Makers of low-cost robot vacuums need a ready pair of drive wheel modules, left and right, for a round 2.2 kg robot. The modules drive and steer it, keep both tyres on floors and rugs, and report how far each wheel has turned. They are also sold as spares, to be changed with a screwdriver. Homes are dusty, hairy and at 5 to 40 °C.

The robot is finished. Through a five-way plug of 1.5 mm pitch it gives 12 V DC of either polarity, cut off at 0.7 A or after 30 s above 0.33 A, and a 12 to 16.8 V sensor rail. It counts 3.3 V pulses.

We are an appliance supplier with moulding, pressing, machining and assembly shops. Castings, sintered parts, rubber, wire parts, boards and motors come from specialists nearby.

Positions are in mm from the module's inner edge (76 from the robot's centre), the axle line (through that centre) and the floor face.

| Item | Target or limit |
|---|---|
| Volume | 200,000 pairs a year |
| Factory cost | 5 US dollars a module |
| Mass | 350 g a pair |
| Wheel load | 9 N; 100 N once without damage |
| Drive | 0.25 m/s while pulling 2 N a wheel; can slip the tyre at friction 0.8 |
| Wheel travel | at least 20 mm |
| Floor force, standing | at least 4 N wheel out, at most 8 N wheel in |
| Floor clearance, wheel in | at least 7 mm |
| Distance signal | steps of 1.5 mm or finer |
| Driving life | 500 hours |
| Track | about 220 mm |
| Room | 160 mm from the robot's centre; 70 mm above the floor face |
| Robot's screw bosses, 8 across | (5.8, 31.6, 6.8), (11.8, 66, 8.3), (66.3, 56.9, 17.3) |
| Side brush | radius 28 at (23.5, 93.6), 2.5 into the floor face |
| Wheel-drop switch | pressed at (49, 15, 54) with the wheel in |

The designer's answer:

**What the floor asks of each wheel**

With the wheel pushed in, the well must hold its diameter less the floor clearance. With 70 mm of room and 7 mm of clearance that is 77 mm. I take 68 mm. A larger wheel needs more torque for the same pull and pushes the motor further away.

Slipping the tyre takes 9 N × 0.8 × 0.034 m = 0.245 N m. Pulling 2 N takes 0.068 N m. At 0.25 m/s the wheel turns at 70 rpm.

**A swinging arm, because a slide would stick**

A vertical slide is the compact choice. But 7.2 N of traction acts 34 mm below the axle. On a guide 25 mm long, centred on the axle, that gives forces of 13.4 and 6.2 N, and at a friction of 0.3 they hold back 5.9 N. The spring may have only 4 N to give.

An arm has one small hinge, and I put it 59 mm from the axle. A swing of 24° moves the wheel 24.4 mm. Wheel in, the floor clearance is 8.6 mm and the tyre reaches 59.4 mm above the floor face.

**Getting a motor past the wheel**

A motor in line with the axle doesn't fit. The track puts the wheel 26 to 43 mm from the inner edge, and a size 370 can is 31 mm long. Outboard, can and gears would pass the 84 mm that the robot's radius leaves.

So the motor lies beside the wheel, parallel to the axle and 52.5 mm from it, with about 4 mm between tyre and motor collar. A flat gearbox outboard of the wheel joins the two. Gearbox, motor and wheel swing together, so no drive has to cross the hinge.

**Ratio and torque**

The cost aim and the two-polarity supply point to a brushed 12 V can motor. A brushless one would need its own controller. The 370 gives 18 mN m at stall and 5,600 rpm free, and I count on 4,500 rpm under load. Speed then allows a ratio up to 4,500 / 70 = 64. At the 0.7 A cut-off the motor gives about 12 mN m, so slipping the tyre needs about 32.

Four spur meshes, 12:36, 12:34, 12:32 and 12:29, give 54.8. Three meshes could do it with wheels of about 46 teeth. The output lobe would then grow from 14.5 to about 21 mm radius. Its lowest screw boss, now about 16 mm off the floor, would come down to about 9, which matters on rugs when the wheel is out.

At 90% a mesh, less 8 mN m of drag, 12 mN m at the motor becomes 0.42 N m at the wheel. Running at 2.7 mN m gives 0.089 N m, or 2.6 N of pull.

Modules rise from 0.5 to 0.8 with the torque. The 12-tooth pinions are shifted out by 0.3 of a module, which just avoids undercut, and the wheels are shifted in as much. Wheels that overlap stand at least 0.7 mm apart.

The motor pinion is brass. The first gear is nylon, for quiet at the fastest plastic mesh, and the others are acetal. The compound gears turn on hardened 2 mm pins.

**An overhung axle and the hair around it**

The axle runs in two oiled bronze bushes, 6 and 4 mm in bore, with centres 14.4 mm apart. Bare ABS bores would be cheaper, but I don't trust them for 500 hours. The tyre's centre overhangs the first bush by 8.5 mm. A 100 N push puts 159 N on that bush, or 4.4 MPa over 6 × 6 mm. The steel axle sees about 50 MPa at its clip groove.

A pull on the wheel ends on the case bush, through the output gear's foot. A push ends at the axle's tip, on the floor of the lid's bush seat.

A felt ring closes the case. In front of it, a sleeve on the wheel runs between the bush boss and a fixed ring, so hair has to turn twice to reach the axle.

**Spring and hinge in one line**

A tension spring is best hooked to the robot, and the brief gives no anchor there. A torsion spring on the hinge keeps the force inside the module. In 1.5 mm wire it has 4.26 N mm a degree. Wound up by 66° with the wheel out and 90° with it in, it gives 281 and 383 N mm, or 4.8 and 6.8 N at the tyre. The rest of the 9 N seats the arm on its stop, which fixes the robot's height.

One steel pin does two jobs. Its 5.2 mm head, 15 mm long, is the spring's arbor, and its shank is the hinge.

**Stops that lead to three screws**

Wheel out, a finger on the gear case meets the cover. Wheel in, a heel meets the cover's back wall 20 mm from the hinge. With 100 N on the wheel the heel carries (100 × 56.5 − 383) / 20 = 263 N. That is about 8 MPa on the 15.6 × 2.05 mm where heel and wall overlap. With the spring's push included, the hinge takes about 360 N. The inner lug's share of about 240 N gives 18 MPa under the pin. Gussets and a grid of ribs lead these loads to the robot's three bosses.

**The wheel**

The tyre has two staggered rows of 36 lugs. It is moulded 1.5 mm under the 55 mm rim and stretched on. Eighteen inner ribs key it, and a screwed side plate shuts them in. Two flats carry the torque from axle to hub, and one M3 screw holds the wheel.

**How the pieces are made**

At 200,000 pairs a year, covers, cases, lids, hubs, side plates and plastic gears are injection moulded. All but the gears are ABS. Case and lid weigh an estimated 21 g a module. In die-cast aluminium the same walls would add about 33 g, and the pair would pass 350 g. Moulding asks for draft, even walls and slides for the cover's hinge bores.

Only covers, cases, lids and springs are handed. Spur gears, axle, wheel and hinge pin serve both sides, which saves tools. The tyre is compression moulded and parts in its centre band, so that each row of lugs draws sideways. The axle is turned and milled, the pinion turned and hobbed, the hinge pin cold headed, the spring coiled and the felt die cut. Motor, bushes, dowel pins, clips, screws, magnet, cut-out and connectors are bought.

**Pulses, fuse and cable**

An eight-pole magnet on the motor's rear shaft passes a Hall latch on a board soldered to the motor tags. Four pulses a motor turn make 219 a wheel turn, or 0.97 mm each. A second channel would show direction, but the robot already sets the polarity, so cost decides for one.

A resettable fuse in the motor lead holds 0.75 A and trips at 1.5 A. In series with it, a bimetal cut-out stands on the board and lies along the motor's can. One flat five-core cable leaves the board. A tie round the motor relieves its plug and presses the cut-out to the can.

**Assembly and service**

1. Felt, bush and gear pins go into the case.
2. The motor goes in with pinion, board, cut-out and magnet already on it, and is screwed from inside.
3. Axle, output gear and clip follow, then the compound gears, grease and the lid with six screws.
4. The wheel goes on, then the plug and the tie.
5. The spring lies in the cover, and setting the arm in winds it up. The hinge pin is pushed through last, and a chamfer on its head lifts the coils.

An owner changes a module with three screws and one plug. The cover's edge leaves the wheel only 2 mm to slide, so a worn wheel is changed with its module.

**Check against the brief**

- Volume: the processes suit it; cavities and cycle times for 400,000 modules a year are still to be worked out.
- Cost: not costed. The brushed motor, single pulse channel and shared parts serve it, but a priced parts list must show 5 dollars a module before release.
- Mass: about 310 g, met as an estimate; to be weighed.
- Speed and pull: 82 rpm is 0.29 m/s at 2.6 N; met by calculation.
- Tyre slip: 0.42 against 0.245 N m; met for short spells.
- Travel 24.4 mm against 20, clearance 8.6 mm against 7: met.
- Floor force: 4.8 and 6.8 N from the spring, and about 0.7 N more from the arm's own weight. Standing, 5.5 N wheel out meets 4 N. The upper margin is thin: 7.5 N against 8 isn't shown, as a spring 8% too strong uses it up. The preload must come down, and the springs' spread is to be tested.
- 100 N push: 18 MPa in the lug is under half of ABS's yield, but the hinge pin's bending has yet to be calculated; to be tested.
- Signal 0.97 mm against 1.5: met.
- Life: to be tested, the motor brushes above all.
- Dust, hair, 5 to 40 °C: not shown; the axle's guard and the motor are to be tested in them.
- Track 221 mm against about 220: met.
- Room: the cover's screw ear reaches 158.4 of 160 mm from the robot's centre, and the tyre 59.4 of 70 mm above the floor face; met.
- Bosses and plug: the seats lie within 0.1 mm, and the plug has five ways at 1.5 mm; met.
- Brush: the dish is 3.0 mm deep at radius 28, against 2.5; met.
- Switch: the striker comes to 53.7 mm, not 54. It must rise 0.3 mm, unless the buyer confirms that the switch closes there.
- Supply: 0.18 A running is under 0.33. A start at full 12 V draws up to 1.06 A, over the 0.7 A cut-off, so the buyer must say how the robot ramps up.

A weak spot that I accept:

- Traction moves the arm's push on the floor, up in one direction and down in the other. At tyre slip that is about 2 N with the wheel in, and a larger share with it out.
The fuse's derating when warm stays open and must be checked on the chosen part. If it can't hold the 0.43 A or so of tyre slip, a larger one is needed.

One weak spot I don't accept. A dragged wheel can overheat the motor's ABS mount without opening the fuse. The can is estimated at 78 °C at a steady 0.33 A. Above this current, only the robot's 30 s limit would prevent it. So the cut-out in the motor lead opens at 80 to 90 °C, before the ABS softens at about 95 °C. If it opens early, the wheel only stops until the motor has cooled. Before release, it must be tested with the robot's 30 s limit switched off and the turning wheel braked until the motor draws just under 0.7 A.

design.py (build123d, millimetres) builds the pieces and their assembly, and ends with product, the parts list, where each made piece names the folder of its shop programs. Its other words: bodies: what moves as one, the first standing still; joins: how the copies of a body hold; joints: a tree, each at 0 in the pose drawn; stops: copies that meet at the end of a range; couples: gears, screws, belts and cables; springs: their two ends; cables: drawn only; order: each copy with the way it comes from, and how far; show: about six seconds of the product at work; stands: false if it is held, hung or bolted down; mounted: what a wall, door or bench holds; part_of: the larger machine; carries: the load of its use; yearly: how many are made in a year; spec: the ratings, loads, sizes and flows of such a product; drives: what moves each axis. Part 1 of 2:

FILE: design.py
"""A mirrored pair of robot vacuum drive wheel modules, lying floor side up.

Each module: a cover that screws into the robot, a sprung gearbox arm hinged under it, a 12 V motor with a Hall
encoder, four spur meshes (54.8 : 1) and an overhung wheel.
Arm pieces have the axle at their origin, X toward the cover, Y toward the robot's floor side and Z outboard.
"""
import math
from functools import cache

from build123d import *


def polar(radius, angle):
    return Vector(radius, 0).rotate(Axis.Z, angle)


def slope(angle):
    return math.tan(math.radians(angle))


UP = (Align.CENTER, Align.CENTER, Align.MIN)
DOWN = (Align.CENTER, Align.CENTER, Align.MAX)
RIGHT, LEFT = 1, -1
DRAFT, BORE_DRAFT, RIB_DRAFT = 1, 0.75, 0.5
PLAY = 0.1  # end play at each thrust face
LEAD = 0.3  # lead-in chamfers
RIB = 1.2

# Places along the axle, from the cover's straight edge
SEAM = 0.1
WHEEL_X = 26
CASE_X = 44

# Wheel
WHEEL_D, WHEEL_W = 68, 17
LUGS, LUG_TIP, LUG_H, LUG_FLANK, LUG_FLANK_ANGLE, LUG_INSET, LUG_EDGE = 36, 2, 2.4, 0.9, 12, 0.5, 0.3
BAND_W, BAND_D = 2.2, 66
RIM_D = 55
RIM_WALL, HUB_WALL = 2.5, 2
RING_D, RING_W, RING_DEPTH = 49.5, 1, 0.6
RECESS_D, RECESS_DEPTH, RECESS_SIDE = 30, 3, 0.7
TYRE_BORE, TYRE_LEAD = 53.5, 1.2  # as moulded: it is stretched onto the rim
KEYS, KEY_W, KEY_H = 18, 3, 1.2  # ribs inside the tyre
HUB_H = WHEEL_W - HUB_WALL
HUB_SEAT = RECESS_DEPTH + HUB_WALL  # the axle's end bears here
HUB_BOSS_D, HUB_BOSS_H, HUB_RIB_H = 11.6, 11, 8.5
HUB_SCREWS, HUB_SCREW_R, HUB_POST_D = 4, 18.5, 5.6
PLATE_HOLE_D, PLATE_SLEEVE_T, PLATE_CUP_H = 15.6, 1.3, 1

# Screws: thread, length, head diameter, head height
LID_SCREW = (2, 8, 3.8, 1.66)
HUB_SCREW = (2.6, 8, 4.9, 2.16)
MOTOR_SCREW = (3, 4, 5.6, 2.4)  # ISO 7045
WHEEL_SCREW = (3, 8, 5.6, 2.4)  # ISO 7045
PILOT = 0.82  # a thread-forming screw's pilot hole at its mouth, as a share of the thread
M3_CLEAR = 3.2
WASHER_D, WASHER_T = 7, 0.5  # ISO 7089 M3
LOCK_D, LOCK_BORE, LOCK_T, LOCK_SPLIT = 6.2, 3.1, 0.8, 0.3  # DIN 127 B M3, pressed flat

# Gear train, from the motor to the axle
PINION_TEETH, SHIFT, PRESSURE_ANGLE = 12, 0.3, 20  # pinions shifted out, wheels as far in
MODULES = (0.5, 0.6, 0.7, 0.8)
WHEEL_TEETH = (36, 34, 32, 29)
MESH_ANGLES = (-32, -17, 0, -63)  # from each wheel to its pinion
THINNING = 0.05  # each tooth; a mesh has twice this backlash
CENTRES = [m * (PINION_TEETH + z) / 2 for m, z in zip(MODULES, WHEEL_TEETH)]
AXLE = Vector(0, 0)
GEAR_3 = AXLE + polar(CENTRES[3], MESH_ANGLES[3])
GEAR_2 = GEAR_3 + polar(CENTRES[2], MESH_ANGLES[2])
GEAR_1 = GEAR_2 + polar(CENTRES[1], MESH_ANGLES[1])
MOTOR = GEAR_1 + polar(CENTRES[0], MESH_ANGLES[0])
GEAR_BORE, GEAR_HUB_D, GEAR_RIM, GEAR_WEB = 2.1, 5.4, 1.6, 2
GATES, GATE_R, OUTPUT_GATE_R, DIMPLE_D, DIMPLE_DEPTH = 3, 3.7, 6.2, 2, 0.5  # equal pin gates round each hub, sunk below the running faces
PIN_D, PIN_L, PIN_SLIP = 2, 16, 2.04  # ISO 8734 m6
PIN_FLATS, PIN_GRIP = 3, 1.9  # crush flats in the case's pin seats, and the circle that they touch

# Levels in the gearbox, from the case's wheel-side face: (from, to)
# Wheels that overlap stand 0.7 apart; end play and rocking on the pins take 0.45 of that at most
PINION_Z = (2.8, 7.3)
GEAR_1_WHEEL, GEAR_1_PINION = (3.3, 6.3), (7.1, 14.9)
GEAR_2_WHEEL, GEAR_2_PINION = (11.7, 14.8), (7.1, 11.7)
GEAR_3_WHEEL, GEAR_3_PINION = (7.6, 11), (2.1, 7.6)
OUTPUT_Z, OUTPUT_FOOT_D, OUTPUT_FOOT_H, OUTPUT_RIBS = (2.3, 6.9), 9.6, 0.2, 6
OUTPUT_HUB_D, OUTPUT_NECK_D, OUTPUT_HUB_TOP, OUTPUT_GRIP = 9.6, 8.6, 10.5, 0.03  # the neck passes the third gear's wheel
GEAR_1_RECESS, GEAR_1_NECK_D = 1, 10.4
PIN_Z = {1: 1, 2: 1, 3: -1}  # lower end of each gear's pin

# Gear case and lid
CASE_H, LID_H, LID_EDGE = 12.5, 4.5, 0.3
WALL = 1.8
BOX_H = CASE_H + LID_H
LOBES = ((AXLE, 14.5), (GEAR_3, 14.1), (GEAR_2, 14), (GEAR_1, 12), (MOTOR, 14))  # centre and radius at the lid's seam
FLARE = CASE_H * slope(DRAFT)
COLLAR_R = LOBES[-1][1] + FLARE
BLEND, INNER_BLEND = 1, 1.2
POST_D = 6.2  # leaves the lid 0.9 of wall round its screw heads
POST_HOLE_DEPTH, POST_CORE_D, POST_CORE_DEPTH = 6.5, 2.6, 4.5
POSTS = (
    AXLE + polar(15, 82),
    GEAR_2 + polar(14.6, 97),
    MOTOR + polar(15.7, 75),
    MOTOR + polar(15.7, -62),  # swings no further out than the cover's flange
    GEAR_2 + polar(14.7, -68),
    AXLE + polar(15.2, -120),
)
HEAD_SEAT_D, HEAD_SEAT_DEPTH, LID_HOLE_D = 4.1, 1.8, 2.3
LIP_W, LIP_H, LIP_GAP = 0.9, 1, 0.1
PIN_BOSS_D, PIN_FLOOR = 5, 1.2
COLLAR_L, PINION_HOLE_D = 17, 7.7
COLLAR_RIBS, COLLAR_RIB_L, COLLAR_CRUSH = 6, 6, 0.04  # crush ribs that centre the motor's can
MOTOR_WALL, MOTOR_PAD_D = 2.3, 6.6  # under the motor screws, which then go 1.7 into the can
BUSH_BOSS_D, LID_BOSS_D, LID_BOSS_Z, AXLE_HOLE_D = 14.6, 12.4, 11.7, 6.6
CASE_BUSH, LID_BUSH = (6, 10, 6), (4, 8, 4)  # ISO 2795: bore, outside, length
BUSH_GRIP, BUSH_LAND = 0.03, 2.8  # 0.3 to 0.4% of strain and under 8 MPa in the boss
SEAL_D, SEAL_BORE, SEAL_T, SEAL_LIP = 9, 5.5, 1.5, 1  # as cut: the axle squeezes it by 13%, and nothing presses on its faces
BUSH_Z, LID_BUSH_Z = OUTPUT_Z[0] - OUTPUT_FOOT_H - PLAY - CASE_BUSH[2], LID_BOSS_Z - LEAD
SEAL_Z = BUSH_Z - SEAL_T
GUARD_GAP, GUARD_T, GUARD_H = 0.6, 1.3, 4.4  # a ring round the side plate's sleeve keeps hair off the axle
GUARD_BORE = PLATE_HOLE_D + 2 * (PLATE_SLEEVE_T + GUARD_GAP)
STRIKER_AT, STRIKER_L, STRIKER_T = 18, 10, 2  # from the third gear's pin: works the wheel-drop switch in the robot's wheel well

# Axle, measured from its wheel end
AXLE_Z = WHEEL_X + HUB_SEAT - CASE_X
SEAT_D, SEAT_L, SEAT_FLAT = 8, 6, 3
RUNNING = 0.03  # comes off both journals
JOURNAL_LEAD = 0.5  # opens the felt and the gear
JOURNAL_D, TIP_D, GEAR_FLAT = CASE_BUSH[0] - RUNNING, LID_BUSH[0] - RUNNING, 2
GEAR_SEAT = OUTPUT_Z[0] - OUTPUT_FOOT_H - AXLE_Z
GROOVE_AT, GROOVE_D, GROOVE_W = OUTPUT_HUB_TOP - AXLE_Z, 3.2, 0.7  # for DIN 6799 3.2
AXLE_L = LID_BUSH_Z + LID_BUSH[2] - PLAY - AXLE_Z  # its tip takes a push on the wheel, on the floor of the lid's oiled seat
TAP_DEPTH, TAP_DRILL_D, TAP_DRILL_DEPTH = 6.5, 2.5, 8  # M3
CLIP_D, CLIP_T, CLIP_MOUTH = 7, 0.6, 2.7  # DIN 6799 3.2

# Motor, size 370, with its encoder
MOTOR_D, MOTOR_L, MOTOR_CAP = 24.4, 30.8, 2
MOTOR_BOSS_D, MOTOR_BOSS_H, MOTOR_SCREW_R = 6.4, 1.7, 8.5
MOTOR_THREAD_L, MOTOR_WINDINGS = 2, 2.6  # the most screw that the can takes, and the depth at which the armature begins
SHAFT_D, SHAFT_FRONT, SHAFT_REAR, SHAFT_KNURL_D, MAGNET_BORE = 2, 8, 6.5, 2.06, 1.95
TAG_R, TAG_W, TAG_T, TAG_L = 9.3, 1.8, 0.4, 2.8
MOTOR_TURN = -16
BOARD_T, BOARD_HOLE_D, BOARD_TAB_L, BOARD_TAB_W, TAG_HOLE_D = 1.2, 7, 17, 13.5, 2.1
BOARD_EAR_L, BOARD_EAR_W = 16, 7.5  # opposite the tab: carries the thermal cut-out
CUT_OUT_H, CUT_OUT_W, CUT_OUT_L = 3, 6, 12  # lies along the motor's can, under the cable tie
CUT_OUT_PIN_D, CUT_OUT_PIN_L, CUT_OUT_PITCH, CUT_OUT_HOLE_D = 0.6, 2, 3, 0.9
CUT_OUT_X = -(MOTOR_D + CUT_OUT_H) / 2
MAGNET_D, MAGNET_T, MAGNET_HUB_D, MAGNET_HUB_H, MAGNET_GAP = 14, 2, 5, 1, 2.1  # 1 mm over the Hall latch
SOCKET_R, SOCKET_L, SOCKET_W, SOCKET_H, SOCKET_DEPTH = 10.5, 6, 10.5, 3.7, 3.5  # JST S5B-ZR-SM4A
PLUG_L, PLUG_W, PLUG_H, PLUG_FLANGE_W, PLUG_FLANGE_H, PLUG_FLANGE_L = 5, 7.5, 2.4, 9, 3.4, 0.8  # JST ZHR-5
SOCKET_GRIP = 0.02  # its friction lock, on each side
CORES, CORE_D, CORE_PITCH = 5, 1, 1.5
CABLE_BEND = 3.4
TIE_W, TIE_T, TIE_HEAD, TIE_AT = 2.5, 1, (3.6, 5, 4.7), 8  # cable tie 2.5, this far from the motor's rear

# Hinge, stops and spring
HINGE, SWING = Vector(58.5, -7.5), 24
BARREL_D, BARREL_L, HINGE_PLAY = 7.2, 15.6, 0.25  # centred on the case's floor
WEB_T, WEB_L, WEB_ANGLES = 2.2, 9, (-146, -100)  # the barrel stands on two webs, the first along the hinge's load
LUG_T, LUG_R, LUG_ROOT, LUG_GAP = 4, 4.2, 11, 0.2
HINGE_PIN_D, HINGE_PIN_L, HINGE_NECK_D, HINGE_NECK_L = 3, 23.5, 3.4, 7
HINGE_HEAD_D, HINGE_HEAD_H, HINGE_HEAD_LEAD = 5.2, 15, 0.6  # the spring's arbor; its chamfer lifts the wound coils onto it
HINGE_GRIP, HINGE_SLIP = 0.05, 0.1  # the pin's knurled neck in the inner lug, its tip in the outer
INNER_LUG_X, OUTER_LUG_X = (CASE_X + way * (BARREL_L / 2 + LUG_GAP + LUG_T / 2) for way in (-1, 1))
NOSE_T, NOSE_R, NOSE_CORNER, NOSE_AT = 2.6, 2.2, 0.6, 40.5  # stop for the wheel swung out
# Wheel pushed in: a heel as long as the barrel meets the cover's back wall 20 from the hinge, on a plane through the hinge's axis.
STOP_ANGLE, HEEL_AT, HEEL_T = -50, 20, 2.6
SPRING_WIRE, SPRING_R, SPRING_PITCH, SPRING_COILS, SPRING_LEG, SPRING_PRELOAD = 1.5, 3.75, 1.55, 8, 16.5, 66
COVER_LEG, ARM_LEG, LEG_PLAY, LEG_SEAT_AT, LEG_SEAT_L = -50, -64, 0.05, 14.7, 2.6  # where the legs point, and their seats
SPRING_WRAP = 360 * SPRING_COILS + 180 + ARM_LEG - COVER_LEG
SPRING_L = SPRING_PITCH * SPRING_WRAP / 360
SPRING_X = INNER_LUG_X - LUG_T / 2 - 2 * LUG_GAP - SPRING_WIRE / 2 - SPRING_L  # the cover's leg
COVER_TIP = HINGE + polar(SPRING_R, COVER_LEG + 90) + polar(SPRING_LEG, COVER_LEG)
ARM_TIP = HINGE + polar(SPRING_R, ARM_LEG - 90) + polar(SPRING_LEG, ARM_LEG)

# Cover: X outboard from its straight edge, Y from the axle, Z from its flat field
COVER_TOP, COVER_WALL, COVER_DEPTH, COVER_EDGE = 1, 2, 26, 0.8  # COVER_TOP: the field's height over the axle
RIM_ROUND, MOUTH_ROUND = 0.6, 0.3  # the cover's rim, and the mouths of the counterbores in its field
TAB_Y, NOTCH_X, NOTCH_Y, STEP_X, STEP_Y, BACK_Y = 25.5, 24, 37.3, 62, 43, 72.6
TAB_CORNER, BACK_CORNER, NOTCH_CORNER, SMALL_CORNER = 8.5, 5.5, 1.5, 0.8
ROBOT = Vector(-76, 0)  # the robot's centre: facet and flange are round about it
CREASE_R, FACET_R, FLANGE_R, FACET_DROP, FLANGE_DROP, FLANGE_T, CREASE_BLEND = 138, 150, 155, 7.5, 12.5, 1.6, 4
SCOOP, SCOOP_R, SCOOP_DEPTH, SCOOP_ANGLE, SCOOP_BLEND, CREST_BLEND = Vector(23.5, 93.6), 33, 3.8, 36, 13, 2.5
EAR_ANGLE, EAR_AT, EAR_R, EAR_HOLE_AT = 21.8, 151, 7.2, 153.3
EAR, EAR_HOLE = ROBOT + polar(EAR_AT, EAR_ANGLE), ROBOT + polar(EAR_HOLE_AT, EAR_ANGLE)
RELIEF, RELIEF_R = ROBOT + polar(151.8, 24.3), 3.2
MOUNT_HOLE_D = 3
MOUNT_FLOOR, MOUNT_WALL, HOST_BOSS_D = 1.8, 1.8, 8.4  # free for the robot's screw bosses, 8 across and 9 high
MOUNTS = ((Vector(5.8, 31.6), 6.3, 5), (Vector(11.8, 66), 6.3, 6.5), (EAR_HOLE, 5.7, FLANGE_DROP + 3))  # place, counterbore, seat's depth
COVER_RIB, RIB_PAIR = 1.4, 5.6
LOW_RIB, LEG_RIB, DEEP_RIB = 6.7, 8.2, 10.5  # depths from the field, over the gearbox, the spring's leg and the motor
FRONT_RIB_Y, MIDDLE_RIB_Y, CROSS_RIB_Y = 45.8, 52.4, 65.5
EAR_RIB_X, NOSE_RIB_X, RIB_START_Y = 65, CASE_X - NOSE_T - 1.3, NOTCH_Y + 2
WALL_Y, WALL_T, WALL_START, WALL_DEPTH, STOP_DEPTH = 71.4, 2.2, 14, 19.5, 24.4  # the back wall, with the spring's notch and the stop
WALL_FOOT_X = 10  # the wall's end slopes out to here, and joins the screw boss
GUSSETS, GUSSET_PITCH, GUSSET_T, GUSSET_Y = 3, 5, 1.8, 63.2
LEG_GUSSET_X, LEG_GUSSET_Y = SPRING_X + SPRING_WIRE + GUSSET_T / 2, 63.8  # beside the spring's notch, behind its coils
COVER_RIBS = (  # from, to and depth: a grid that leads the hinge's and the stops' loads to the three screws
    (MOUNTS[0][0] + polar(RIB_PAIR / 2, -60), (INNER_LUG_X, FRONT_RIB_Y), DEEP_RIB),
    (MOUNTS[0][0] + polar(RIB_PAIR / 2, 120), (INNER_LUG_X, MIDDLE_RIB_Y), DEEP_RIB),
    (MOUNTS[1][0], (INNER_LUG_X, CROSS_RIB_Y), LEG_RIB),
    (MOUNTS[1][0], (WALL_START + 1, WALL_Y), DEEP_RIB),
    ((INNER_LUG_X, FRONT_RIB_Y), (EAR_RIB_X, FRONT_RIB_Y), DEEP_RIB),
    ((INNER_LUG_X, MIDDLE_RIB_Y), (EAR_RIB_X, MIDDLE_RIB_Y), LOW_RIB),
    ((INNER_LUG_X, CROSS_RIB_Y), (OUTER_LUG_X, CROSS_RIB_Y), DEEP_RIB),
    ((NOSE_RIB_X, RIB_START_Y), (NOSE_RIB_X, MIDDLE_RIB_Y), DEEP_RIB),
    ((OUTER_LUG_X, RIB_START_Y), (OUTER_LUG_X, HINGE.X), LOW_RIB),
)
NOSE = Vector(NOSE_AT, COVER_TOP - COVER_WALL - NOSE_R)

TILT = 8.7
WHEEL_TURN = {RIGHT: -4, LEFT: 4}


# ---------------------------------------------------------------- shared features


def peg(at, z0, z1, d, draft=DRAFT, mode=Mode.ADD):
    """A boss or a cored hole, d across at z0, that narrows toward z1."""
    end = d / 2 - abs(z1 - z0) * slope(draft)
    with Locations(Plane((at.X, at.Y, z0), x_dir=(1, 0, 0), z_dir=(0, 0, z1 - z0))):
        Cone(d / 2, end, abs(z1 - z0), align=UP, mode=mode) if draft else Cylinder(d / 2, abs(z1 - z0), align=UP, mode=mode)


def bore(at, z0, z1, d, draft=0, lead=LEAD):
    """A hole from its mouth at z0 to z1, with a lead-in."""
    peg(at, z0, z1, d, draft, Mode.SUBTRACT)
    peg(at, z0, z0 + math.copysign(lead + 0.1, z1 - z0), d + 2 * lead, 45, Mode.SUBTRACT)


def bush_seat(mouth, floor, bush):
    """A seat that grips a bush lightly: straight next to its floor, and drafted from there to its mouth."""
    d, land = bush[1] - BUSH_GRIP, floor + math.copysign(BUSH_LAND, mouth - floor)
    peg(AXLE, land, floor, d, 0, Mode.SUBTRACT)
    bore(AXLE, mouth, land, d + 2 * abs(mouth - land) * slope(BORE_DRAFT), BORE_DRAFT)


def pin_seat(at, mouth, floor):
    """A seat of a gear pin's size, with flats that the pin crushes, and a lead-in."""
    with BuildSketch(mode=Mode.PRIVATE) as section, Locations(at):
        Circle(PIN_D / 2)
        RegularPolygon(PIN_GRIP / 2, PIN_FLATS, major_radius=False, mode=Mode.INTERSECT)
    extrude(Pos(Z=floor) * section.sketch, mouth - floor, dir=(0, 0, 1), mode=Mode.SUBTRACT)
    peg(at, mouth, mouth - LEAD - 0.1, PIN_D + 2 * LEAD, 45, Mode.SUBTRACT)


def turned(points, blends=(), centre=AXLE):
    """A solid of revolution through (radius, z) points about an upright axis; blends are (point's number, radius)."""
    with BuildPart(mode=Mode.PRIVATE) as solid:
        with BuildSketch(Plane.XZ) as section:
            Polygon(*points, align=None)
            for number, radius in blends:
                fillet(section.vertices().sort_by_distance(points[number])[0], radius)
        revolve(axis=Axis.Z)
    return solid.part.moved(Location(centre))


def lobed(circles, blend):
    """Overlapping circles with the valleys between them rounded."""
    with BuildSketch(mode=Mode.PRIVATE) as outline:
        for centre, radius in circles:
            with Locations(centre):
                Circle(radius + blend)
        offset(amount=-blend)
    return outline.sketch


def strut(a, b, width):
    with Locations(Location((a + b) / 2, math.degrees(math.atan2((b - a).Y, (b - a).X)))):
        SlotCenterToCenter((b - a).length, width)


def case_outline(more=0):
    return lobed([(centre, radius + more) for centre, radius in (*LOBES, *((post, POST_D / 2) for post in POSTS))], BLEND - more)


def case_room(more=0):
    return lobed([(centre, radius - WALL + more) for centre, radius in LOBES], INNER_BLEND - more)


def flatted(d, flat):
    """A round hole with two flats, each this far from its centre."""
    with BuildSketch(mode=Mode.PRIVATE) as outline:
        Circle(d / 2)
        Rectangle(2 * flat, 2 * d, mode=Mode.INTERSECT)
    return outline.sketch


def root_radius(module, teeth, shift):
    return module * (teeth / 2 - 1.25 + shift)


def toothed(module, teeth, shift):
    """The outline of an involute spur gear, with a tooth on +X."""
    pitch, pressure = module * teeth / 2, math.radians(PRESSURE_ANGLE)
    base, root, tip = pitch * math.cos(pressure), root_radius(module, teeth, shift), pitch + module * (1 + shift)
    thickness = module * (math.pi / 2 + 2 * shift * math.tan(pressure)) - THINNING

    def half(radius):
        roll = math.acos(min(base / radius, 1))
        return math.degrees(thickness / (2 * pitch) + math.tan(pressure) - pressure - math.tan(roll) + roll)

    foot = root + 0.25 * module
    radii = [foot + (tip - foot) * k / 4 for k in range(5)]
    with BuildSketch(mode=Mode.PRIVATE) as outline:
        with BuildLine():
            for k in range(teeth):
                at, step = 360 * k / teeth, 360 / teeth
                Spline([polar(r, at - half(r)) for r in radii])
                ThreePointArc(polar(tip, at - half(tip)), polar(tip, at), polar(tip, at + half(tip)))
                Spline([polar(r, at + half(r)) for r in reversed(radii)])
                ThreePointArc(polar(foot, at + half(foot)), polar(root, at + step / 2), polar(foot, at + step - half(foot)))
        make_face()
    return outline.sketch


def teeth_between(levels, module, teeth, shift):
    extrude(Pos(Z=levels[0]) * toothed(module, teeth, shift), levels[1] - levels[0], dir=(0, 0, 1))


def core_out(stage, face, back, hub_d, ribs=0):
    """The pocket between a wheel's hub and rim, from its free face down to the web."""
    with BuildSketch(Plane.XY.offset(face), mode=Mode.PRIVATE) as pocket:
        Circle(root_radius(MODULES[stage], WHEEL_TEETH[stage], -SHIFT) - GEAR_RIM)
        Circle(hub_d / 2, mode=Mode.SUBTRACT)
        if ribs:
            with PolarLocations(0, ribs):
                Rectangle(WHEEL_D, RIB, align=(Align.MIN, Align.CENTER), mode=Mode.SUBTRACT)
    extrude(pocket.sketch, abs(back - face) - GEAR_WEB, dir=(0, 0, back - face), mode=Mode.SUBTRACT)


# ---------------------------------------------------------------- cover


def scoop(under=0):
    """The dish that clears the side brush; under: the same face, one wall lower."""
    floor, rise = -SCOOP_DEPTH - under, slope(SCOOP_ANGLE)
    foot = SCOOP_R - SCOOP_DEPTH / rise + under * slope(SCOOP_ANGLE / 2)
    return turned([(0, floor), (foot, floor), (foot + (2 - floor) / rise, 2), (0, 2)], [(1, SCOOP_BLEND + under)], SCOOP)


@cache
def cover_skin():
    """The cover's outside, as one solid."""
    lean = (FLANGE_DROP - FACET_DROP) * slope(3)
    with BuildSketch() as plan:
        far = FLANGE_R
        Polygon((0, TAB_Y), (NOTCH_X, TAB_Y), (NOTCH_X, NOTCH_Y), (STEP_X, NOTCH_Y), (STEP_X, STEP_Y), (far, STEP_Y), (far, BACK_Y), (0, BACK_Y), align=None)
        with Locations(ROBOT):
            Circle(FLANGE_R, mode=Mode.INTERSECT)
        with Locations(EAR):
            Circle(EAR_R)
        for corner, radius in (((0, TAB_Y), TAB_CORNER), ((0, BACK_Y), BACK_CORNER), ((NOTCH_X, NOTCH_Y), NOTCH_CORNER), ((far, STEP_Y), NOTCH_CORNER), ((STEP_X, NOTCH_Y), SMALL_CORNER), ((NOTCH_X, TAB_Y), SMALL_CORNER), ((STEP_X, BACK_Y), SMALL_CORNER)):
            fillet(plan.vertices().sort_by_distance(corner)[0], radius)
        fillet([v for v in plan.vertices() if abs((Vector(v) - EAR).length - EAR_R) < 0.01 and (Vector(v) - ROBOT).length < FLANGE_R + 0.01], NOTCH_CORNER)
        offset(amount=COVER_DEPTH * slope(DRAFT), kind=Kind.INTERSECTION)
    with BuildPart() as skin:
        add(turned([(0, 0), (CREASE_R, 0), (FACET_R, -FACET_DROP), (FACET_R + lean, -FLANGE_DROP), (FLANGE_R + 20, -FLANGE_DROP), (FLANGE_R + 20, -COVER_DEPTH), (0, -COVER_DEPTH)], [(1, CREASE_BLEND), (2, COVER_EDGE)], ROBOT))
        add(scoop(), mode=Mode.SUBTRACT)
        fillet(skin.edges(Select.NEW), CREST_BLEND)
        extrude(Pos(Z=-COVER_DEPTH) * plan.sketch, COVER_DEPTH + 0.5, taper=DRAFT, mode=Mode.INTERSECT)
        fillet([edge for edge in skin.edges(Select.NEW) if edge.center().Z > -FLANGE_DROP - FLANGE_T], RIM_ROUND)
        peg(RELIEF, -FLANGE_DROP + 0.6, 0, 2 * RELIEF_R, -DRAFT, Mode.SUBTRACT)
    return skin.part


def across(x):
    """The arm's plane in the cover's frame, x from its straight edge."""
    return Plane((x, 0, -COVER_TOP), x_dir=(0, 1, 0), z_dir=(1, 0, 0))


def on_lug(point, way):
    """Where a line from this point touches the round of a hinge lug."""
    ray = point - HINGE
    return HINGE + ray.normalized().rotate(Axis.Z, way * math.degrees(math.acos(LUG_R / ray.length))) * LUG_R


def hanger(x, thickness, points, eye=0):
    """A drafted plate that hangs from the cover, through points in the arm's plane, and round the hinge if it has an eye."""
    depth = COVER_TOP - HINGE.Y
    root, tip = (thickness / 2 + (depth - z) * slope(RIB_DRAFT) for z in (0, COVER_DEPTH))
    with BuildPart(mode=Mode.PRIVATE) as plate:
        with BuildSketch(across(x)):
            Polygon(*points, align=None)
            if eye:
                with Locations(HINGE):
                    Circle(eye)
        extrude(amount=thickness, both=True)
        with BuildSketch(Plane.XZ):
            Polygon((x - tip, -COVER_DEPTH), (x + tip, -COVER_DEPTH), (x + root, 0), (x - root, 0), align=None)
        extrude(amount=-BACK_Y, mode=Mode.INTERSECT)
    return plate.part


def hinge_bracket():
    """Two lugs braced to a back wall, whose bevelled end is the stop; a gusseted notch in it seats the spring's leg."""
    front, back, top = (Vector(y, COVER_TOP) for y in (HINGE.X - LUG_ROOT / 2, HINGE.X + LUG_ROOT / 2, WALL_Y))
    tip, foot = (Vector(y, HINGE.Y + (y - HINGE.X) * slope(STOP_ANGLE)) for y in (WALL_Y, GUSSET_Y))
    toe = Vector(FRONT_RIB_Y, COVER_TOP - DEEP_RIB)
    notch, mouth = SPRING_WIRE / 2 + LEG_PLAY, 2 * SPRING_WIRE
    with BuildPart(mode=Mode.PRIVATE) as bracket:
        for start, depth in ((WALL_FOOT_X, WALL_DEPTH), (INNER_LUG_X - LUG_T / 2, STOP_DEPTH)):
            with BuildSketch(), Locations((start, WALL_Y)):
                Rectangle(OUTER_LUG_X + LUG_T / 2 - start, WALL_T, align=(Align.MIN, Align.CENTER))
            extrude(amount=-depth, taper=RIB_DRAFT)
        with BuildSketch(Plane.XZ.offset(-WALL_Y)):
            Polygon((WALL_FOOT_X, -DEEP_RIB), (WALL_FOOT_X, -WALL_DEPTH), (WALL_START, -WALL_DEPTH), align=None)
        extrude(amount=WALL_T, both=True, mode=Mode.SUBTRACT)
        add(hanger(LEG_GUSSET_X, GUSSET_T, (top, (LEG_GUSSET_Y - LEAD, COVER_TOP), (LEG_GUSSET_Y, COVER_TOP - LEG_RIB), (WALL_Y, COVER_TOP - WALL_DEPTH))))
        for k in range(GUSSETS):
            add(hanger(CASE_X + GUSSET_PITCH * (k - (GUSSETS - 1) / 2), GUSSET_T, (top, (GUSSET_Y - LEAD, COVER_TOP), foot - (0, 1), tip - (0, 1))))
        with BuildSketch(across(CASE_X)):
            Polygon(HINGE, HINGE + polar(2 * HEEL_AT, -90), HINGE + polar(2 * HEEL_AT, STOP_ANGLE), align=None)
        extrude(amount=CASE_X, both=True, mode=Mode.SUBTRACT)
        with BuildSketch(Plane(across(SPRING_X).from_local_coords(COVER_TIP), x_dir=(1, 0, 0), z_dir=(0, 1, slope(COVER_LEG)))), Locations((0, LEG_PLAY)):
            Circle(notch)
            Polygon((-notch, 0), (notch, 0), (notch + mouth * slope(5), mouth), (-notch - mouth * slope(5), mouth), align=None)
        extrude(amount=3 * WALL_T, both=True, mode=Mode.SUBTRACT)
        for x in (INNER_LUG_X, OUTER_LUG_X):
            add(hanger(x, LUG_T, (back, front, on_lug(front, 1), on_lug(back, -1)), LUG_R))
            add(hanger(x, WALL_T, (top, (HINGE.X, COVER_TOP), HINGE, on_lug(tip, -1), tip)))
        add(hanger(INNER_LUG_X, WALL_T, ((HINGE.X, COVER_TOP), (toe.X - LEAD, COVER_TOP), toe, HINGE - (0, LUG_R))))
    return bracket.part


@cache
def cover_room():
    """All that lies under the cover's inner face."""
    facet = math.degrees(math.atan2(FACET_DROP, FACET_R - CREASE_R))
    crease, wall = CREASE_R - COVER_WALL * slope(facet / 2), FACET_R - COVER_WALL
    drop, under = COVER_WALL + (wall - crease) * slope(facet), FLANGE_DROP + FLANGE_T
    with BuildPart() as room:
        add(turned([(0, -COVER_WALL), (crease, -COVER_WALL), (wall, -drop), (wall + (under - drop) * slope(3), -under), (FLANGE_R + 40, -under), (FLANGE_R + 40, -2 * COVER_DEPTH), (0, -2 * COVER_DEPTH)], [(1, CREASE_BLEND - COVER_WALL)], ROBOT))
        add(scoop(COVER_WALL), mode=Mode.SUBTRACT)
    return room.part


def cover_bores():
    """The hinge's bores, across the draw: (place of the mouth, diameter, length)."""
    lugs = ((INNER_LUG_X, HINGE_NECK_D - HINGE_GRIP), (OUTER_LUG_X, HINGE_PIN_D + HINGE_SLIP))
    return [(across(x - LUG_T / 2 - PLAY).location * Location(HINGE), d, LUG_T + 2 * PLAY) for x, d in lugs]


@cache
def make_right_cover():
    with BuildPart() as cover:
        add(cover_skin())
        add(cover_room(), mode=Mode.SUBTRACT)
        with BuildPart(mode=Mode.PRIVATE) as beneath:
            for start, end, depth in COVER_RIBS:
                with BuildSketch():
                    strut(Vector(start), Vector(end), COVER_RIB)
                extrude(amount=-depth, taper=RIB_DRAFT)
            for at, _, depth in MOUNTS[:2]:  # the ribs rise gently from the screw seats
                peg(at, -depth - MOUNT_FLOOR, -DEEP_RIB, HOST_BOSS_D, -50, Mode.SUBTRACT)
            add(hinge_bracket())
            for at, seat_d, depth in MOUNTS:
                top = -FLANGE_DROP - FLANGE_T / 2 if at is EAR_HOLE else -COVER_WALL / 2
                peg(at, top, -depth - MOUNT_FLOOR, seat_d + 2 * MOUNT_WALL, DRAFT)
                peg(at, -depth - MOUNT_FLOOR, -COVER_DEPTH, HOST_BOSS_D, -DRAFT, Mode.SUBTRACT)
            add(cover_skin(), mode=Mode.INTERSECT)
        add(beneath.part)
        for at, seat_d, depth in MOUNTS:
            peg(at, -depth, 1, seat_d, -DRAFT, Mode.SUBTRACT)
            if at is not EAR_HOLE:
                fillet(cover.edges(Select.NEW), MOUTH_ROUND)
            peg(at, -depth, -depth - MOUNT_FLOOR, MOUNT_HOLE_D, 0, Mode.SUBTRACT)
        for place, d, length in cover_bores():
            with Locations(place):
                Cylinder(d / 2, length, align=UP, mode=Mode.SUBTRACT)
    return cover.part


def make_left_cover():
    with BuildPart() as cover:
        add(mirror(make_right_cover(), Plane.YZ, mode=Mode.PRIVATE))
    return cover.part


# ---------------------------------------------------------------- gearbox arm


@cache
def make_right_case():
    with BuildPart() as case:
        extrude(case_outline(FLARE), CASE_H, taper=DRAFT)
        # Motor collar with the seat for the spring's leg
        peg(MOTOR, 0, -COLLAR_L, 2 * COLLAR_R)
        proud = (CASE_X - SPRING_X - SPRING_L) * slope(DRAFT)
        with BuildSketch(), Locations(Location(HINGE, ARM_LEG)), Locations((LEG_SEAT_AT, proud - SPRING_R - SPRING_WIRE / 2)):
            Rectangle(LEG_SEAT_L, LEG_SEAT_L, align=(Align.CENTER, Align.MAX))
        extrude(amount=1 - COLLAR_L, taper=DRAFT)
        # Hinge barrel and the heel that meets the cover's back wall
        for way in (1, -1):
            peg(HINGE, 0, way * BARREL_L / 2, BARREL_D)
            with BuildSketch():
                for angle in WEB_ANGLES:
                    strut(HINGE, HINGE + polar(WEB_L, angle), WEB_T)
                with Locations(Location(HINGE, STOP_ANGLE - SWING)), Locations((HEEL_AT, 0)):
                    Rectangle(HEEL_T, 3 * HEEL_T, align=(Align.CENTER, Align.MAX))
            extrude(amount=way * BARREL_L / 2, taper=RIB_DRAFT)
        # Finger that meets the cover with the wheel swung out
        with BuildSketch():
            strut(MOTOR, NOSE, 2 * NOSE_R)
            with Locations(NOSE):
                RectangleRounded(2 * NOSE_R, 2 * NOSE_R, NOSE_CORNER)
        extrude(amount=-NOSE_T)
        # Striker for the robot's wheel-drop switch, level with the wheel pushed in
        with BuildSketch(), Locations(Location(GEAR_3, -90 - SWING)), Locations((STRIKER_AT, 0)):
            RectangleRounded(STRIKER_T, STRIKER_L, NOSE_CORNER, align=(Align.MAX, Align.CENTER))
            Rectangle(3 * STRIKER_T, STRIKER_T, align=(Align.MAX, Align.CENTER))
        extrude(amount=STRIKER_L, taper=DRAFT)
        # Bores for the motor and the hinge pin
        peg(MOTOR, 0, -COLLAR_L - 1, MOTOR_D + 0.1, -DRAFT, Mode.SUBTRACT)
        peg(MOTOR, -COLLAR_L, 1 - COLLAR_L, MOTOR_D + 1.3, 45, Mode.SUBTRACT)
        for k in range(COLLAR_RIBS):
            peg(MOTOR + polar((MOTOR_D + RIB) / 2 - COLLAR_CRUSH, MESH_ANGLES[0] + 360 * k / COLLAR_RIBS), 0, -COLLAR_RIB_L, RIB, RIB_DRAFT)
        bore(HINGE, -BARREL_L / 2, BARREL_L / 2, HINGE_NECK_D + HINGE_PLAY, BORE_DRAFT)
        # Gear room with the rebate for the lid's lip
        extrude(Pos(Z=CASE_H) * case_room(), WALL - CASE_H, taper=DRAFT, mode=Mode.SUBTRACT)
        extrude(Pos(Z=CASE_H) * case_room(LIP_W - LIP_GAP), -LIP_H - PLAY, mode=Mode.SUBTRACT)
        for post in POSTS:
            bore(post, CASE_H, CASE_H - POST_HOLE_DEPTH, PILOT * LID_SCREW[0], BORE_DRAFT, 0.15)
            peg(post, 0, POST_CORE_DEPTH, POST_CORE_D, DRAFT, Mode.SUBTRACT)
        # Axle: from the wheel's side come hair guard, lip, felt and bush; the bush goes in from inside and shuts the felt in
        peg(AXLE, 0, -GUARD_H, GUARD_BORE + 2 * GUARD_T, DRAFT)
        peg(AXLE, 0, -GUARD_H, GUARD_BORE, -DRAFT, Mode.SUBTRACT)
        peg(AXLE, 0, SEAL_Z - SEAL_LIP, BUSH_BOSS_D, DRAFT)
        bush_seat(WALL, BUSH_Z, CASE_BUSH)
        peg(AXLE, SEAL_Z, BUSH_Z, SEAL_D, -DRAFT, Mode.SUBTRACT)
        bore(AXLE, SEAL_Z - SEAL_LIP, SEAL_Z, AXLE_HOLE_D)
        # Gear pin seats
        peg(GEAR_3, 0, PIN_Z[3] - PIN_FLOOR, PIN_BOSS_D, DRAFT)
        for at, top, bottom in ((GEAR_1, GEAR_1_WHEEL[0] + GEAR_1_RECESS, PIN_Z[1]), (GEAR_2, GEAR_2_PINION[0], PIN_Z[2]), (GEAR_3, GEAR_3_PINION[0], PIN_Z[3])):
            peg(at, WALL, top - PLAY, PIN_BOSS_D, DRAFT)
            pin_seat(at, top - PLAY, bottom)
        # Face of a size 370 motor: two M3 screws 17 apart; the collar centres its can, and its pinion passes through
        bore(MOTOR, 0, WALL, PINION_HOLE_D)
        for way in (90, -90):
            screw, toward_wall = (MOTOR + polar(r, MOTOR_TURN + way) for r in (MOTOR_SCREW_R, MOTOR_SCREW_R + WALL))
            with BuildSketch(Plane.XY.offset(WALL)):
                strut(screw, toward_wall, MOTOR_PAD_D)
            extrude(amount=MOTOR_WALL - WALL)
            peg(screw, 0, MOTOR_WALL, M3_CLEAR, 0, Mode.SUBTRACT)
    return case.part


@cache
def make_right_lid():
    ceiling = BOX_H - WALL
    with BuildPart() as lid:
        extrude(Pos(Z=CASE_H) * case_outline(), LID_H, taper=DRAFT)
        fillet(lid.edges().group_by(Axis.Z)[-1], LID_EDGE)
        # Lip, gear room and screw seats
        extrude(Pos(Z=CASE_H) * case_room(LIP_W - 2 * LIP_GAP), -LIP_H)
        extrude(Pos(Z=CASE_H - LIP_H) * case_room(-2 * LIP_GAP), ceiling - CASE_H + LIP_H, taper=DRAFT, mode=Mode.SUBTRACT)
        for post in POSTS:
            peg(post, BOX_H - HEAD_SEAT_DEPTH, BOX_H + 1, HEAD_SEAT_D, -DRAFT, Mode.SUBTRACT)
            peg(post, CASE_H, BOX_H, LID_HOLE_D, -DRAFT, Mode.SUBTRACT)
        # Seats of the outer bush and the gear pins
        peg(AXLE, ceiling, LID_BOSS_Z, LID_BOSS_D, DRAFT)
        bush_seat(LID_BOSS_Z, LID_BUSH_Z + LID_BUSH[2], LID_BUSH)
        for at, gear_top, pin_top in ((GEAR_1, GEAR_1_PINION[1], PIN_Z[1] + PIN_L), (GEAR_2, GEAR_2_WHEEL[1], PIN_Z[2] + PIN_L), (GEAR_3, GEAR_3_WHEEL[1], PIN_Z[3] + PIN_L)):
            peg(at, ceiling, gear_top + PLAY, PIN_BOSS_D, DRAFT)
            if pin_top > ceiling:
                peg(at, BOX_H, pin_top + 2 * PLAY + PIN_FLOOR, PIN_BOSS_D + 1, 20)
            bore(at, gear_top + PLAY, pin_top + 2 * PLAY, PIN_SLIP)
    return lid.part


def make_left_case():
    with BuildPart() as case:
        add(mirror(make_right_case(), Plane.XZ, mode=Mode.PRIVATE))
    return case.part


def make_left_lid():
    with BuildPart() as lid:
        add(mirror(make_right_lid(), Plane.XZ, mode=Mode.PRIVATE))
    return lid.part


def make_hinge_pin():
    r, neck, head = HINGE_PIN_D / 2, HINGE_NECK_D / 2, HINGE_HEAD_D / 2
    with BuildPart() as pin:
        add(turned([(0, -HINGE_HEAD_H), (head, -HINGE_HEAD_H), (head, -HINGE_HEAD_LEAD), (head - HINGE_HEAD_LEAD, 0), (neck, 0), (neck, HINGE_NECK_L), (r, HINGE_NECK_L + 0.5), (r, HINGE_PIN_L - 1), (r - 0.4, HINGE_PIN_L), (0, HINGE_PIN_L)], [(1, 0.5)]))
    return pin.part


@cache
def make_spring():
    """A torsion spring about Z, from the cover's leg at z = 0 to the arm's; the wheel's load winds it tighter."""
    with BuildPart() as spring:
        ends = ((COVER_LEG + 90, 0, COVER_LEG), (ARM_LEG - 90, SPRING_L, ARM_LEG))
        sections = [Plane(polar(SPRING_R, at) + Vector(0, 0, z), x_dir=polar(1, at), z_dir=polar(1, heading)) for at, z, heading in ends]
        with BuildSketch(sections[0]):
            Circle(SPRING_WIRE / 2)
        sweep(path=Edge.make_helix(SPRING_PITCH, SPRING_L, SPRING_R).rotate(Axis.Z, COVER_LEG + 90), is_frenet=True)
        with Locations(*sections):
            Cylinder(SPRING_WIRE / 2, SPRING_LEG, align=UP)
    return spring.part


def make_left_hand_spring():
    with BuildPart() as spring:
        add(mirror(make_spring(), Plane.XZ, mode=Mode.PRIVATE))
    return spring.part


# ---------------------------------------------------------------- gears and axle


def make_pinion():
    with BuildPart() as pinion:
        teeth_between((0, PINION_Z[1] - PINION_Z[0]), MODULES[0], PINION_TEETH, SHIFT)
        bore(AXLE, 0, PINION_Z[1] - PINION_Z[0], SHAFT_D, lead=0.2)
    return pinion.part


def make_first_gear():
    with BuildPart() as gear:
        teeth_between(GEAR_1_WHEEL, MODULES[0], WHEEL_TEETH[0], -SHIFT)
        peg(AXLE, GEAR_1_WHEEL[1], GEAR_1_PINION[0], GEAR_1_NECK_D, 30)
        teeth_between(GEAR_1_PINION, MODULES[1], PINION_TEETH, SHIFT)
        peg(AXLE, GEAR_1_WHEEL[0], GEAR_1_WHEEL[0] + GEAR_1_RECESS, 2 * (root_radius(MODULES[0], WHEEL_TEETH[0], -SHIFT) - GEAR_RIM), DRAFT, Mode.SUBTRACT)
        bore(AXLE, GEAR_1_WHEEL[0] + GEAR_1_RECESS, GEAR_1_PINION[1], GEAR_BORE)
    return gear.part


def compound_gear(stage, wheel, pinion):
    with BuildPart() as gear:
        teeth_between(wheel, MODULES[stage], WHEEL_TEETH[stage], -SHIFT)
        teeth_between(pinion, MODULES[stage + 1], PINION_TEETH, SHIFT)
        core_out(stage, wheel[1], wheel[0], GEAR_HUB_D)
        bore(AXLE, pinion[0], wheel[1], GEAR_BORE)
    return gear.part


def make_second_gear():
    return compound_gear(1, GEAR_2_WHEEL, GEAR_2_PINION)


def make_third_gear():
    return compound_gear(2, GEAR_3_WHEEL, GEAR_3_PINION)


def gate_spots(radius):
    return [polar(radius, 360 * k / GATES) for k in range(GATES)]


def make_output_gear():
    foot, bore_d, flat = OUTPUT_Z[0] - OUTPUT_FOOT_H, JOURNAL_D - OUTPUT_GRIP, GEAR_FLAT - OUTPUT_GRIP / 2
    with BuildPart() as gear:
        teeth_between(OUTPUT_Z, MODULES[3], WHEEL_TEETH[3], -SHIFT)
        peg(AXLE, OUTPUT_Z[0], foot, OUTPUT_FOOT_D, 0)  # takes a pull on the wheel, on the bush's face
        core_out(3, OUTPUT_Z[1], OUTPUT_Z[0], OUTPUT_HUB_D, OUTPUT_RIBS)
        peg(AXLE, OUTPUT_Z[1], OUTPUT_HUB_TOP, OUTPUT_NECK_D)
        for gate in gate_spots(OUTPUT_GATE_R):
            peg(gate, OUTPUT_Z[0], OUTPUT_Z[0] + DIMPLE_DEPTH, DIMPLE_D, 20, Mode.SUBTRACT)
        # Pressed onto two flats 4.4 wide, which see 16 MPa at the peak torque
        extrude(Pos(Z=foot) * flatted(bore_d, flat), OUTPUT_HUB_TOP - foot, mode=Mode.SUBTRACT)
        extrude(Pos(Z=foot) * flatted(bore_d + 2 * LEAD, flat + LEAD), LEAD + 0.1, taper=45, mode=Mode.SUBTRACT)
    return gear.part


def make_axle():
    seat, journal, tip, groove = SEAT_D / 2, JOURNAL_D / 2, TIP_D / 2, GROOVE_D / 2
    with BuildPart() as axle:
        add(turned([
            (0, 0), (seat - LEAD, 0), (seat, LEAD), (seat, SEAT_L), (journal, SEAT_L),
            (journal, GROOVE_AT - JOURNAL_LEAD), (journal - JOURNAL_LEAD, GROOVE_AT), (groove, GROOVE_AT), (groove, GROOVE_AT + GROOVE_W),
            (tip, GROOVE_AT + GROOVE_W), (tip, AXLE_L - LEAD), (tip - LEAD, AXLE_L), (0, AXLE_L)], [(4, 0.2)]))
        for flat, start, end in ((SEAT_FLAT, 0, SEAT_L + LEAD), (GEAR_FLAT, GEAR_SEAT, GROOVE_AT)):
            with Locations((0, 0, start)), PolarLocations(flat, 2):
                Box(SEAT_D, SEAT_D, end - start, align=(Align.MIN, Align.CENTER, Align.MIN), mode=Mode.SUBTRACT)
        thread, drill = WHEEL_SCREW[0] / 2, TAP_DRILL_D / 2
        add(turned([(0, 0), (thread + 0.2, 0), (thread, 0.2), (thread, TAP_DEPTH), (drill, TAP_DEPTH), (drill, TAP_DRILL_DEPTH), (0, TAP_DRILL_DEPTH + drill * slope(31))]), mode=Mode.SUBTRACT)
    return axle.part


def make_seal():
    with BuildPart() as seal:
        with BuildSketch():
            Circle(SEAL_D / 2)
            Circle(SEAL_BORE / 2, mode=Mode.SUBTRACT)
        extrude(amount=SEAL_T)
    return seal.part


# ---------------------------------------------------------------- wheel


def lug_row(turn):
    """One row of lugs with round valleys between them."""
    radius, step = WHEEL_D / 2, 360 / LUGS
    half = math.degrees(LUG_TIP / 2 / radius)
    waist = radius - LUG_FLANK
    spread = math.degrees((LUG_TIP / 2 + LUG_FLANK * slope(LUG_FLANK_ANGLE)) / waist)
    with BuildSketch(mode=Mode.PRIVATE) as row:
        with BuildLine():
            for k in range(LUGS):
                at = turn + k * step
                FilletPolyline(polar(waist, at - spread), polar(radius, at - half), polar(radius, at + half), polar(waist, at + spread), radius=LUG_EDGE)
                ThreePointArc(polar(waist, at + spread), polar(radius - LUG_H, at + step / 2), polar(waist, at + step - spread))
        make_face()
    return row.sketch


def key_pattern(seat_d, more=0):
    with BuildSketch(mode=Mode.PRIVATE) as keys:
        with PolarLocations(seat_d / 2, KEYS):
            RectangleRounded(2 * (KEY_H + more), KEY_W + 2 * more, 0.5 + more)
    return keys.sketch

def make_tyre():
    half, shoulder = WHEEL_W / 2, WHEEL_D / 2 - LUG_H - 0.4
    with BuildPart() as tyre:
        extrude(Pos(Z=BAND_W / 2) * lug_row(0), half - BAND_W / 2, dir=(0, 0, 1))
        extrude(Pos(Z=-BAND_W / 2) * lug_row(180 / LUGS), half - BAND_W / 2, dir=(0, 0, -1))
        Cylinder(BAND_D / 2, BAND_W)
        crown, mouth = WHEEL_D / 2 + 0.2, RIM_D / 2 + LEAD
        side = [(TYRE_BORE / 2, half - TYRE_LEAD), (mouth, half), (shoulder, half), (crown, half - LUG_INSET)]
        add(turned([*((r, -z) for r, z in side), *reversed(side)]), mode=Mode.INTERSECT)
        extrude(key_pattern(TYRE_BORE), half - HUB_WALL, both=True)
    return tyre.part


def hub_posts():
    return [polar(HUB_SCREW_R, 360 * (k + 0.5) / HUB_SCREWS) for k in range(HUB_SCREWS)]


def make_hub():
    rim, recess, ring = RIM_D / 2, RECESS_D / 2, RING_D / 2
    lean, inner = (HUB_H - HUB_WALL) * slope(DRAFT), RIM_D / 2 - RIM_WALL
    with BuildPart() as hub:
        add(turned([
            (0, 0), (ring - RING_W / 2, 0), (ring - RING_W / 4, RING_DEPTH), (ring + RING_W / 4, RING_DEPTH), (ring + RING_W / 2, 0),
            (rim, 0), (rim, HUB_WALL), (rim - lean, HUB_H), (inner, HUB_H), (inner - lean, HUB_WALL),
            (recess + HUB_WALL - LEAD, HUB_WALL), (recess + HUB_WALL - LEAD - RECESS_SIDE, HUB_SEAT), (0, HUB_SEAT)], [(5, 0.5), (9, 1)]))
        # Keyways for the tyre's ribs, axle boss, screw posts and ribs
        extrude(Pos(Z=HUB_H) * Rot(X=180) * key_pattern(RIM_D, lean), HUB_H - HUB_WALL, taper=DRAFT, mode=Mode.SUBTRACT)
        with BuildSketch(Plane.XY.offset(HUB_WALL)):
            with PolarLocations(0, 2 * HUB_SCREWS):
                Rectangle(inner + 0.2, RIB + 0.1, align=(Align.MIN, Align.CENTER))
        extrude(amount=HUB_RIB_H - HUB_WALL, taper=DRAFT)
        peg(AXLE, HUB_SEAT, HUB_BOSS_H, HUB_BOSS_D, DRAFT)
        for post in hub_posts():
            peg(post, HUB_WALL, HUB_BOSS_H, HUB_POST_D)
            bore(post, HUB_BOSS_H, HUB_WALL + 0.5, PILOT * HUB_SCREW[0], BORE_DRAFT)
        ease = (HUB_BOSS_H - HUB_SEAT) * slope(BORE_DRAFT)
        extrude(Pos(Z=HUB_BOSS_H) * Rot(X=180) * flatted(SEAT_D + 2 * ease, SEAT_FLAT + ease), HUB_BOSS_H - HUB_SEAT, taper=BORE_DRAFT, mode=Mode.SUBTRACT)
        peg(AXLE, HUB_BOSS_H, HUB_BOSS_H - 1, SEAT_D + 2 * LEAD, 45, Mode.SUBTRACT)
        # Recess and hole for the wheel screw
        add(turned([(0, 0), (recess, 0), (recess - RECESS_SIDE, RECESS_DEPTH), (0, RECESS_DEPTH)], [(2, 0.8)]), mode=Mode.SUBTRACT)
        peg(AXLE, RECESS_DEPTH, HUB_SEAT, M3_CLEAR, 0, Mode.SUBTRACT)
    return hub.part


def make_side_plate():
    rim, spigot, hole = RIM_D / 2, RIM_D / 2 - RIM_WALL - PLAY, PLATE_HOLE_D / 2
    lean, web = (HUB_H - HUB_BOSS_H) * slope(3), HUB_BOSS_H + WALL
    with BuildPart() as plate:
        add(turned([
            (hole, HUB_BOSS_H), (spigot - lean, HUB_BOSS_H), (spigot, HUB_H), (rim, HUB_H), (rim, WHEEL_W),
            (spigot - WALL, WHEEL_W), (spigot - WALL - lean, web), (hole, web)], [(1, 1), (4, 0.5), (5, 1), (6, 0.5)]))
        peg(AXLE, web, WHEEL_W, PLATE_HOLE_D + 2 * PLATE_SLEEVE_T, DRAFT)  # sleeve that runs between the case's boss and its hair guard
        peg(AXLE, web, WHEEL_W, PLATE_HOLE_D, -DRAFT, Mode.SUBTRACT)
        for post in hub_posts():  # cups that clock the plate on the hub's posts
            peg(post, HUB_BOSS_H, HUB_BOSS_H - PLATE_CUP_H, HUB_POST_D + 2.2, DRAFT)
            peg(post, HUB_BOSS_H - PLATE_CUP_H, HUB_BOSS_H, HUB_POST_D + 0.1, 5, Mode.SUBTRACT)
            peg(post, HUB_BOSS_H, web, HUB_SCREW[0] + 0.3, 0, Mode.SUBTRACT)
    return plate.part


# ---------------------------------------------------------------- motor, encoder and plugs


def make_motor():
    with BuildPart() as motor:
        Cylinder(MOTOR_D / 2, MOTOR_L - MOTOR_CAP, align=DOWN)
        fillet(motor.edges().group_by(Axis.Z)[-1], 0.9)
        peg(AXLE, MOTOR_CAP - MOTOR_L, -MOTOR_L, MOTOR_D - 1, 0)  # end cap
        peg(AXLE, 0, MOTOR_BOSS_H, MOTOR_BOSS_D, 0)
        peg(AXLE, -MOTOR_L, -MOTOR_L - MOTOR_BOSS_H, MOTOR_BOSS_D, 0)
        with Locations((0, TAG_R, -MOTOR_L), (0, -TAG_R, -MOTOR_L)):
            Box(TAG_W, TAG_T, TAG_L, align=DOWN)
        with Locations((0, MOTOR_SCREW_R), (0, -MOTOR_SCREW_R)):
            Cylinder(MOTOR_SCREW[0] / 2, MOTOR_WINDINGS, align=DOWN, mode=Mode.SUBTRACT)
        Cylinder(SHAFT_D / 2 + 0.02, 3 * MOTOR_L, mode=Mode.SUBTRACT)
    return motor.part


def make_motor_shaft():
    with BuildPart() as shaft:
        peg(AXLE, -MOTOR_L - SHAFT_REAR, SHAFT_FRONT, SHAFT_D, 0)
        chamfer(shaft.edges().filter_by(GeomType.CIRCLE), 0.2)
        peg(AXLE, PINION_Z[0], PINION_Z[1] - 1, SHAFT_KNURL_D, 0)  # knurled for the pinion
    return shaft.part


def make_board():
    with BuildPart() as board:
        with BuildSketch() as outline:
            Circle(MOTOR_D / 2)
            Rectangle(BOARD_TAB_L, BOARD_TAB_W, align=(Align.MIN, Align.CENTER))
            Rectangle(BOARD_EAR_L, BOARD_EAR_W, align=(Align.MAX, Align.CENTER))
            fillet([v for v in outline.vertices() if abs(v.Y) > 1], 1)
            Circle(BOARD_HOLE_D / 2, mode=Mode.SUBTRACT)
            with Locations((0, TAG_R), (0, -TAG_R)):
                Circle(TAG_HOLE_D / 2, mode=Mode.SUBTRACT)
            with Locations((CUT_OUT_X, CUT_OUT_PITCH / 2), (CUT_OUT_X, -CUT_OUT_PITCH / 2)):
                Circle(CUT_OUT_HOLE_D / 2, mode=Mode.SUBTRACT)
        extrude(amount=BOARD_T)
    return board.part


def make_cut_out():
    """A bimetal switch; its pins go through the board."""
    with BuildPart() as cut_out:
        Box(CUT_OUT_H, CUT_OUT_W, CUT_OUT_L, align=DOWN)
        with Locations((0, CUT_OUT_PITCH / 2), (0, -CUT_OUT_PITCH / 2)):
            Cylinder(CUT_OUT_PIN_D / 2, CUT_OUT_PIN_L, align=UP)
    return cut_out.part


def make_magnet():
    with BuildPart() as magnet:
        Cylinder(MAGNET_D / 2, MAGNET_T, align=UP)
        Cylinder(MAGNET_HUB_D / 2, MAGNET_T + MAGNET_HUB_H, align=UP)
        bore(AXLE, 0, MAGNET_T + MAGNET_HUB_H, MAGNET_BORE, lead=0.2)
    return magnet.part


def plug_nose(length, more=0):
    """The keyed section of a plug, from x = 0 toward -X."""
    with BuildSketch(Plane.YZ, mode=Mode.PRIVATE) as section:
        Rectangle(PLUG_W + 2 * more, PLUG_H + 2 * more)
        with Locations((PLUG_W / 2, PLUG_H / 4), (-PLUG_W / 2, PLUG_H / 4)):
            Rectangle(1 + 2 * more, PLUG_H / 2 + 2 * more)
    return extrude(section.sketch, length, dir=(-1, 0, 0), mode=Mode.PRIVATE)


def make_socket():
    with BuildPart() as socket:
        Box(SOCKET_L, SOCKET_W, SOCKET_H, align=(Align.MAX, Align.CENTER, Align.CENTER))
        add(plug_nose(SOCKET_DEPTH, -SOCKET_GRIP), mode=Mode.SUBTRACT)
    return socket.part


def make_plug():
    with BuildPart() as plug:
        add(plug_nose(PLUG_L))
        Box(PLUG_FLANGE_L, PLUG_FLANGE_W, PLUG_FLANGE_H, align=(Align.MAX, Align.CENTER, Align.CENTER))
        with Locations(*((-PLUG_L, CORE_PITCH * (k - (CORES - 1) / 2)) for k in range(CORES))):
            Box(4, 0.6, 0.6, mode=Mode.SUBTRACT)  # contact openings
    return plug.part


# ---------------------------------------------------------------- standard parts


def make_screw(d, length, head_d, head_h, pointed=False):
    """A cross-recessed pan head screw; pointed ones form their own thread."""
    tip, point = (0.1 * d, 0.8 * d) if pointed else (0.38 * d, 0.12 * d)
    with BuildPart() as screw:
        add(turned([(0, -length), (tip, -length), (d / 2, point - length), (d / 2, 0), (head_d / 2, 0), (head_d / 2, head_h), (0, head_h)], [(5, 0.55 * head_h)]))
        for turn in (0, 90):
            with BuildSketch(Plane.XZ.rotated((0, 0, turn))):
                Polygon((-0.12 * d, 0.3 * head_h), (0.12 * d, 0.3 * head_h), (0.5 * d, head_h), (-0.5 * d, head_h), align=None)
            extrude(amount=0.11 * d, both=True, mode=Mode.SUBTRACT)
    return screw.part


def make_cable_tie():
    """Closed round the motor's can, the flat cable that lies on it and the cut-out opposite."""
    can, half = MOTOR_D / 2, CORES * CORE_D / 2
    corner, far = Vector(can + CORE_D, half), Vector(can + CUT_OUT_H, CUT_OUT_W / 2)
    leaves, lands = (math.degrees(math.atan2(c.Y, c.X) + math.acos(can / c.length)) for c in (corner, far))
    with BuildPart() as tie:
        with BuildSketch(mode=Mode.PRIVATE) as bundle:
            with BuildLine():
                Polyline(polar(can, -leaves), (corner.X, -half), corner, polar(can, leaves))
                ThreePointArc(polar(can, leaves), (0, can), polar(can, 180 - lands))
                Polyline(polar(can, 180 - lands), (-far.X, far.Y), (-far.X, -far.Y), polar(can, 180 + lands))
                ThreePointArc(polar(can, 180 + lands), (0, -can), polar(can, -leaves))
            make_face()
        with BuildSketch():
            offset(bundle.sketch, TIE_T)
            add(bundle.sketch, mode=Mode.SUBTRACT)
        extrude(amount=TIE_W / 2, both=True)
        with Locations((-far.X, 0)):
            Box(*TIE_HEAD, align=(Align.MAX, Align.CENTER, Align.CENTER))
    return tie.part


def make_washer():
    with BuildPart() as washer:
        Cylinder(WASHER_D / 2, WASHER_T, align=UP)
        Hole(M3_CLEAR / 2)
    return washer.part


def make_lock_washer():
    with BuildPart() as washer:
        Cylinder(LOCK_D / 2, LOCK_T, align=UP)
        Hole(LOCK_BORE / 2)
        with Locations(Location((LOCK_D / 2, 0, LOCK_T / 2), (30, 0, 0))):
            Box(LOCK_D - LOCK_BORE / 2, LOCK_SPLIT, 4 * LOCK_T, mode=Mode.SUBTRACT)
    return washer.part
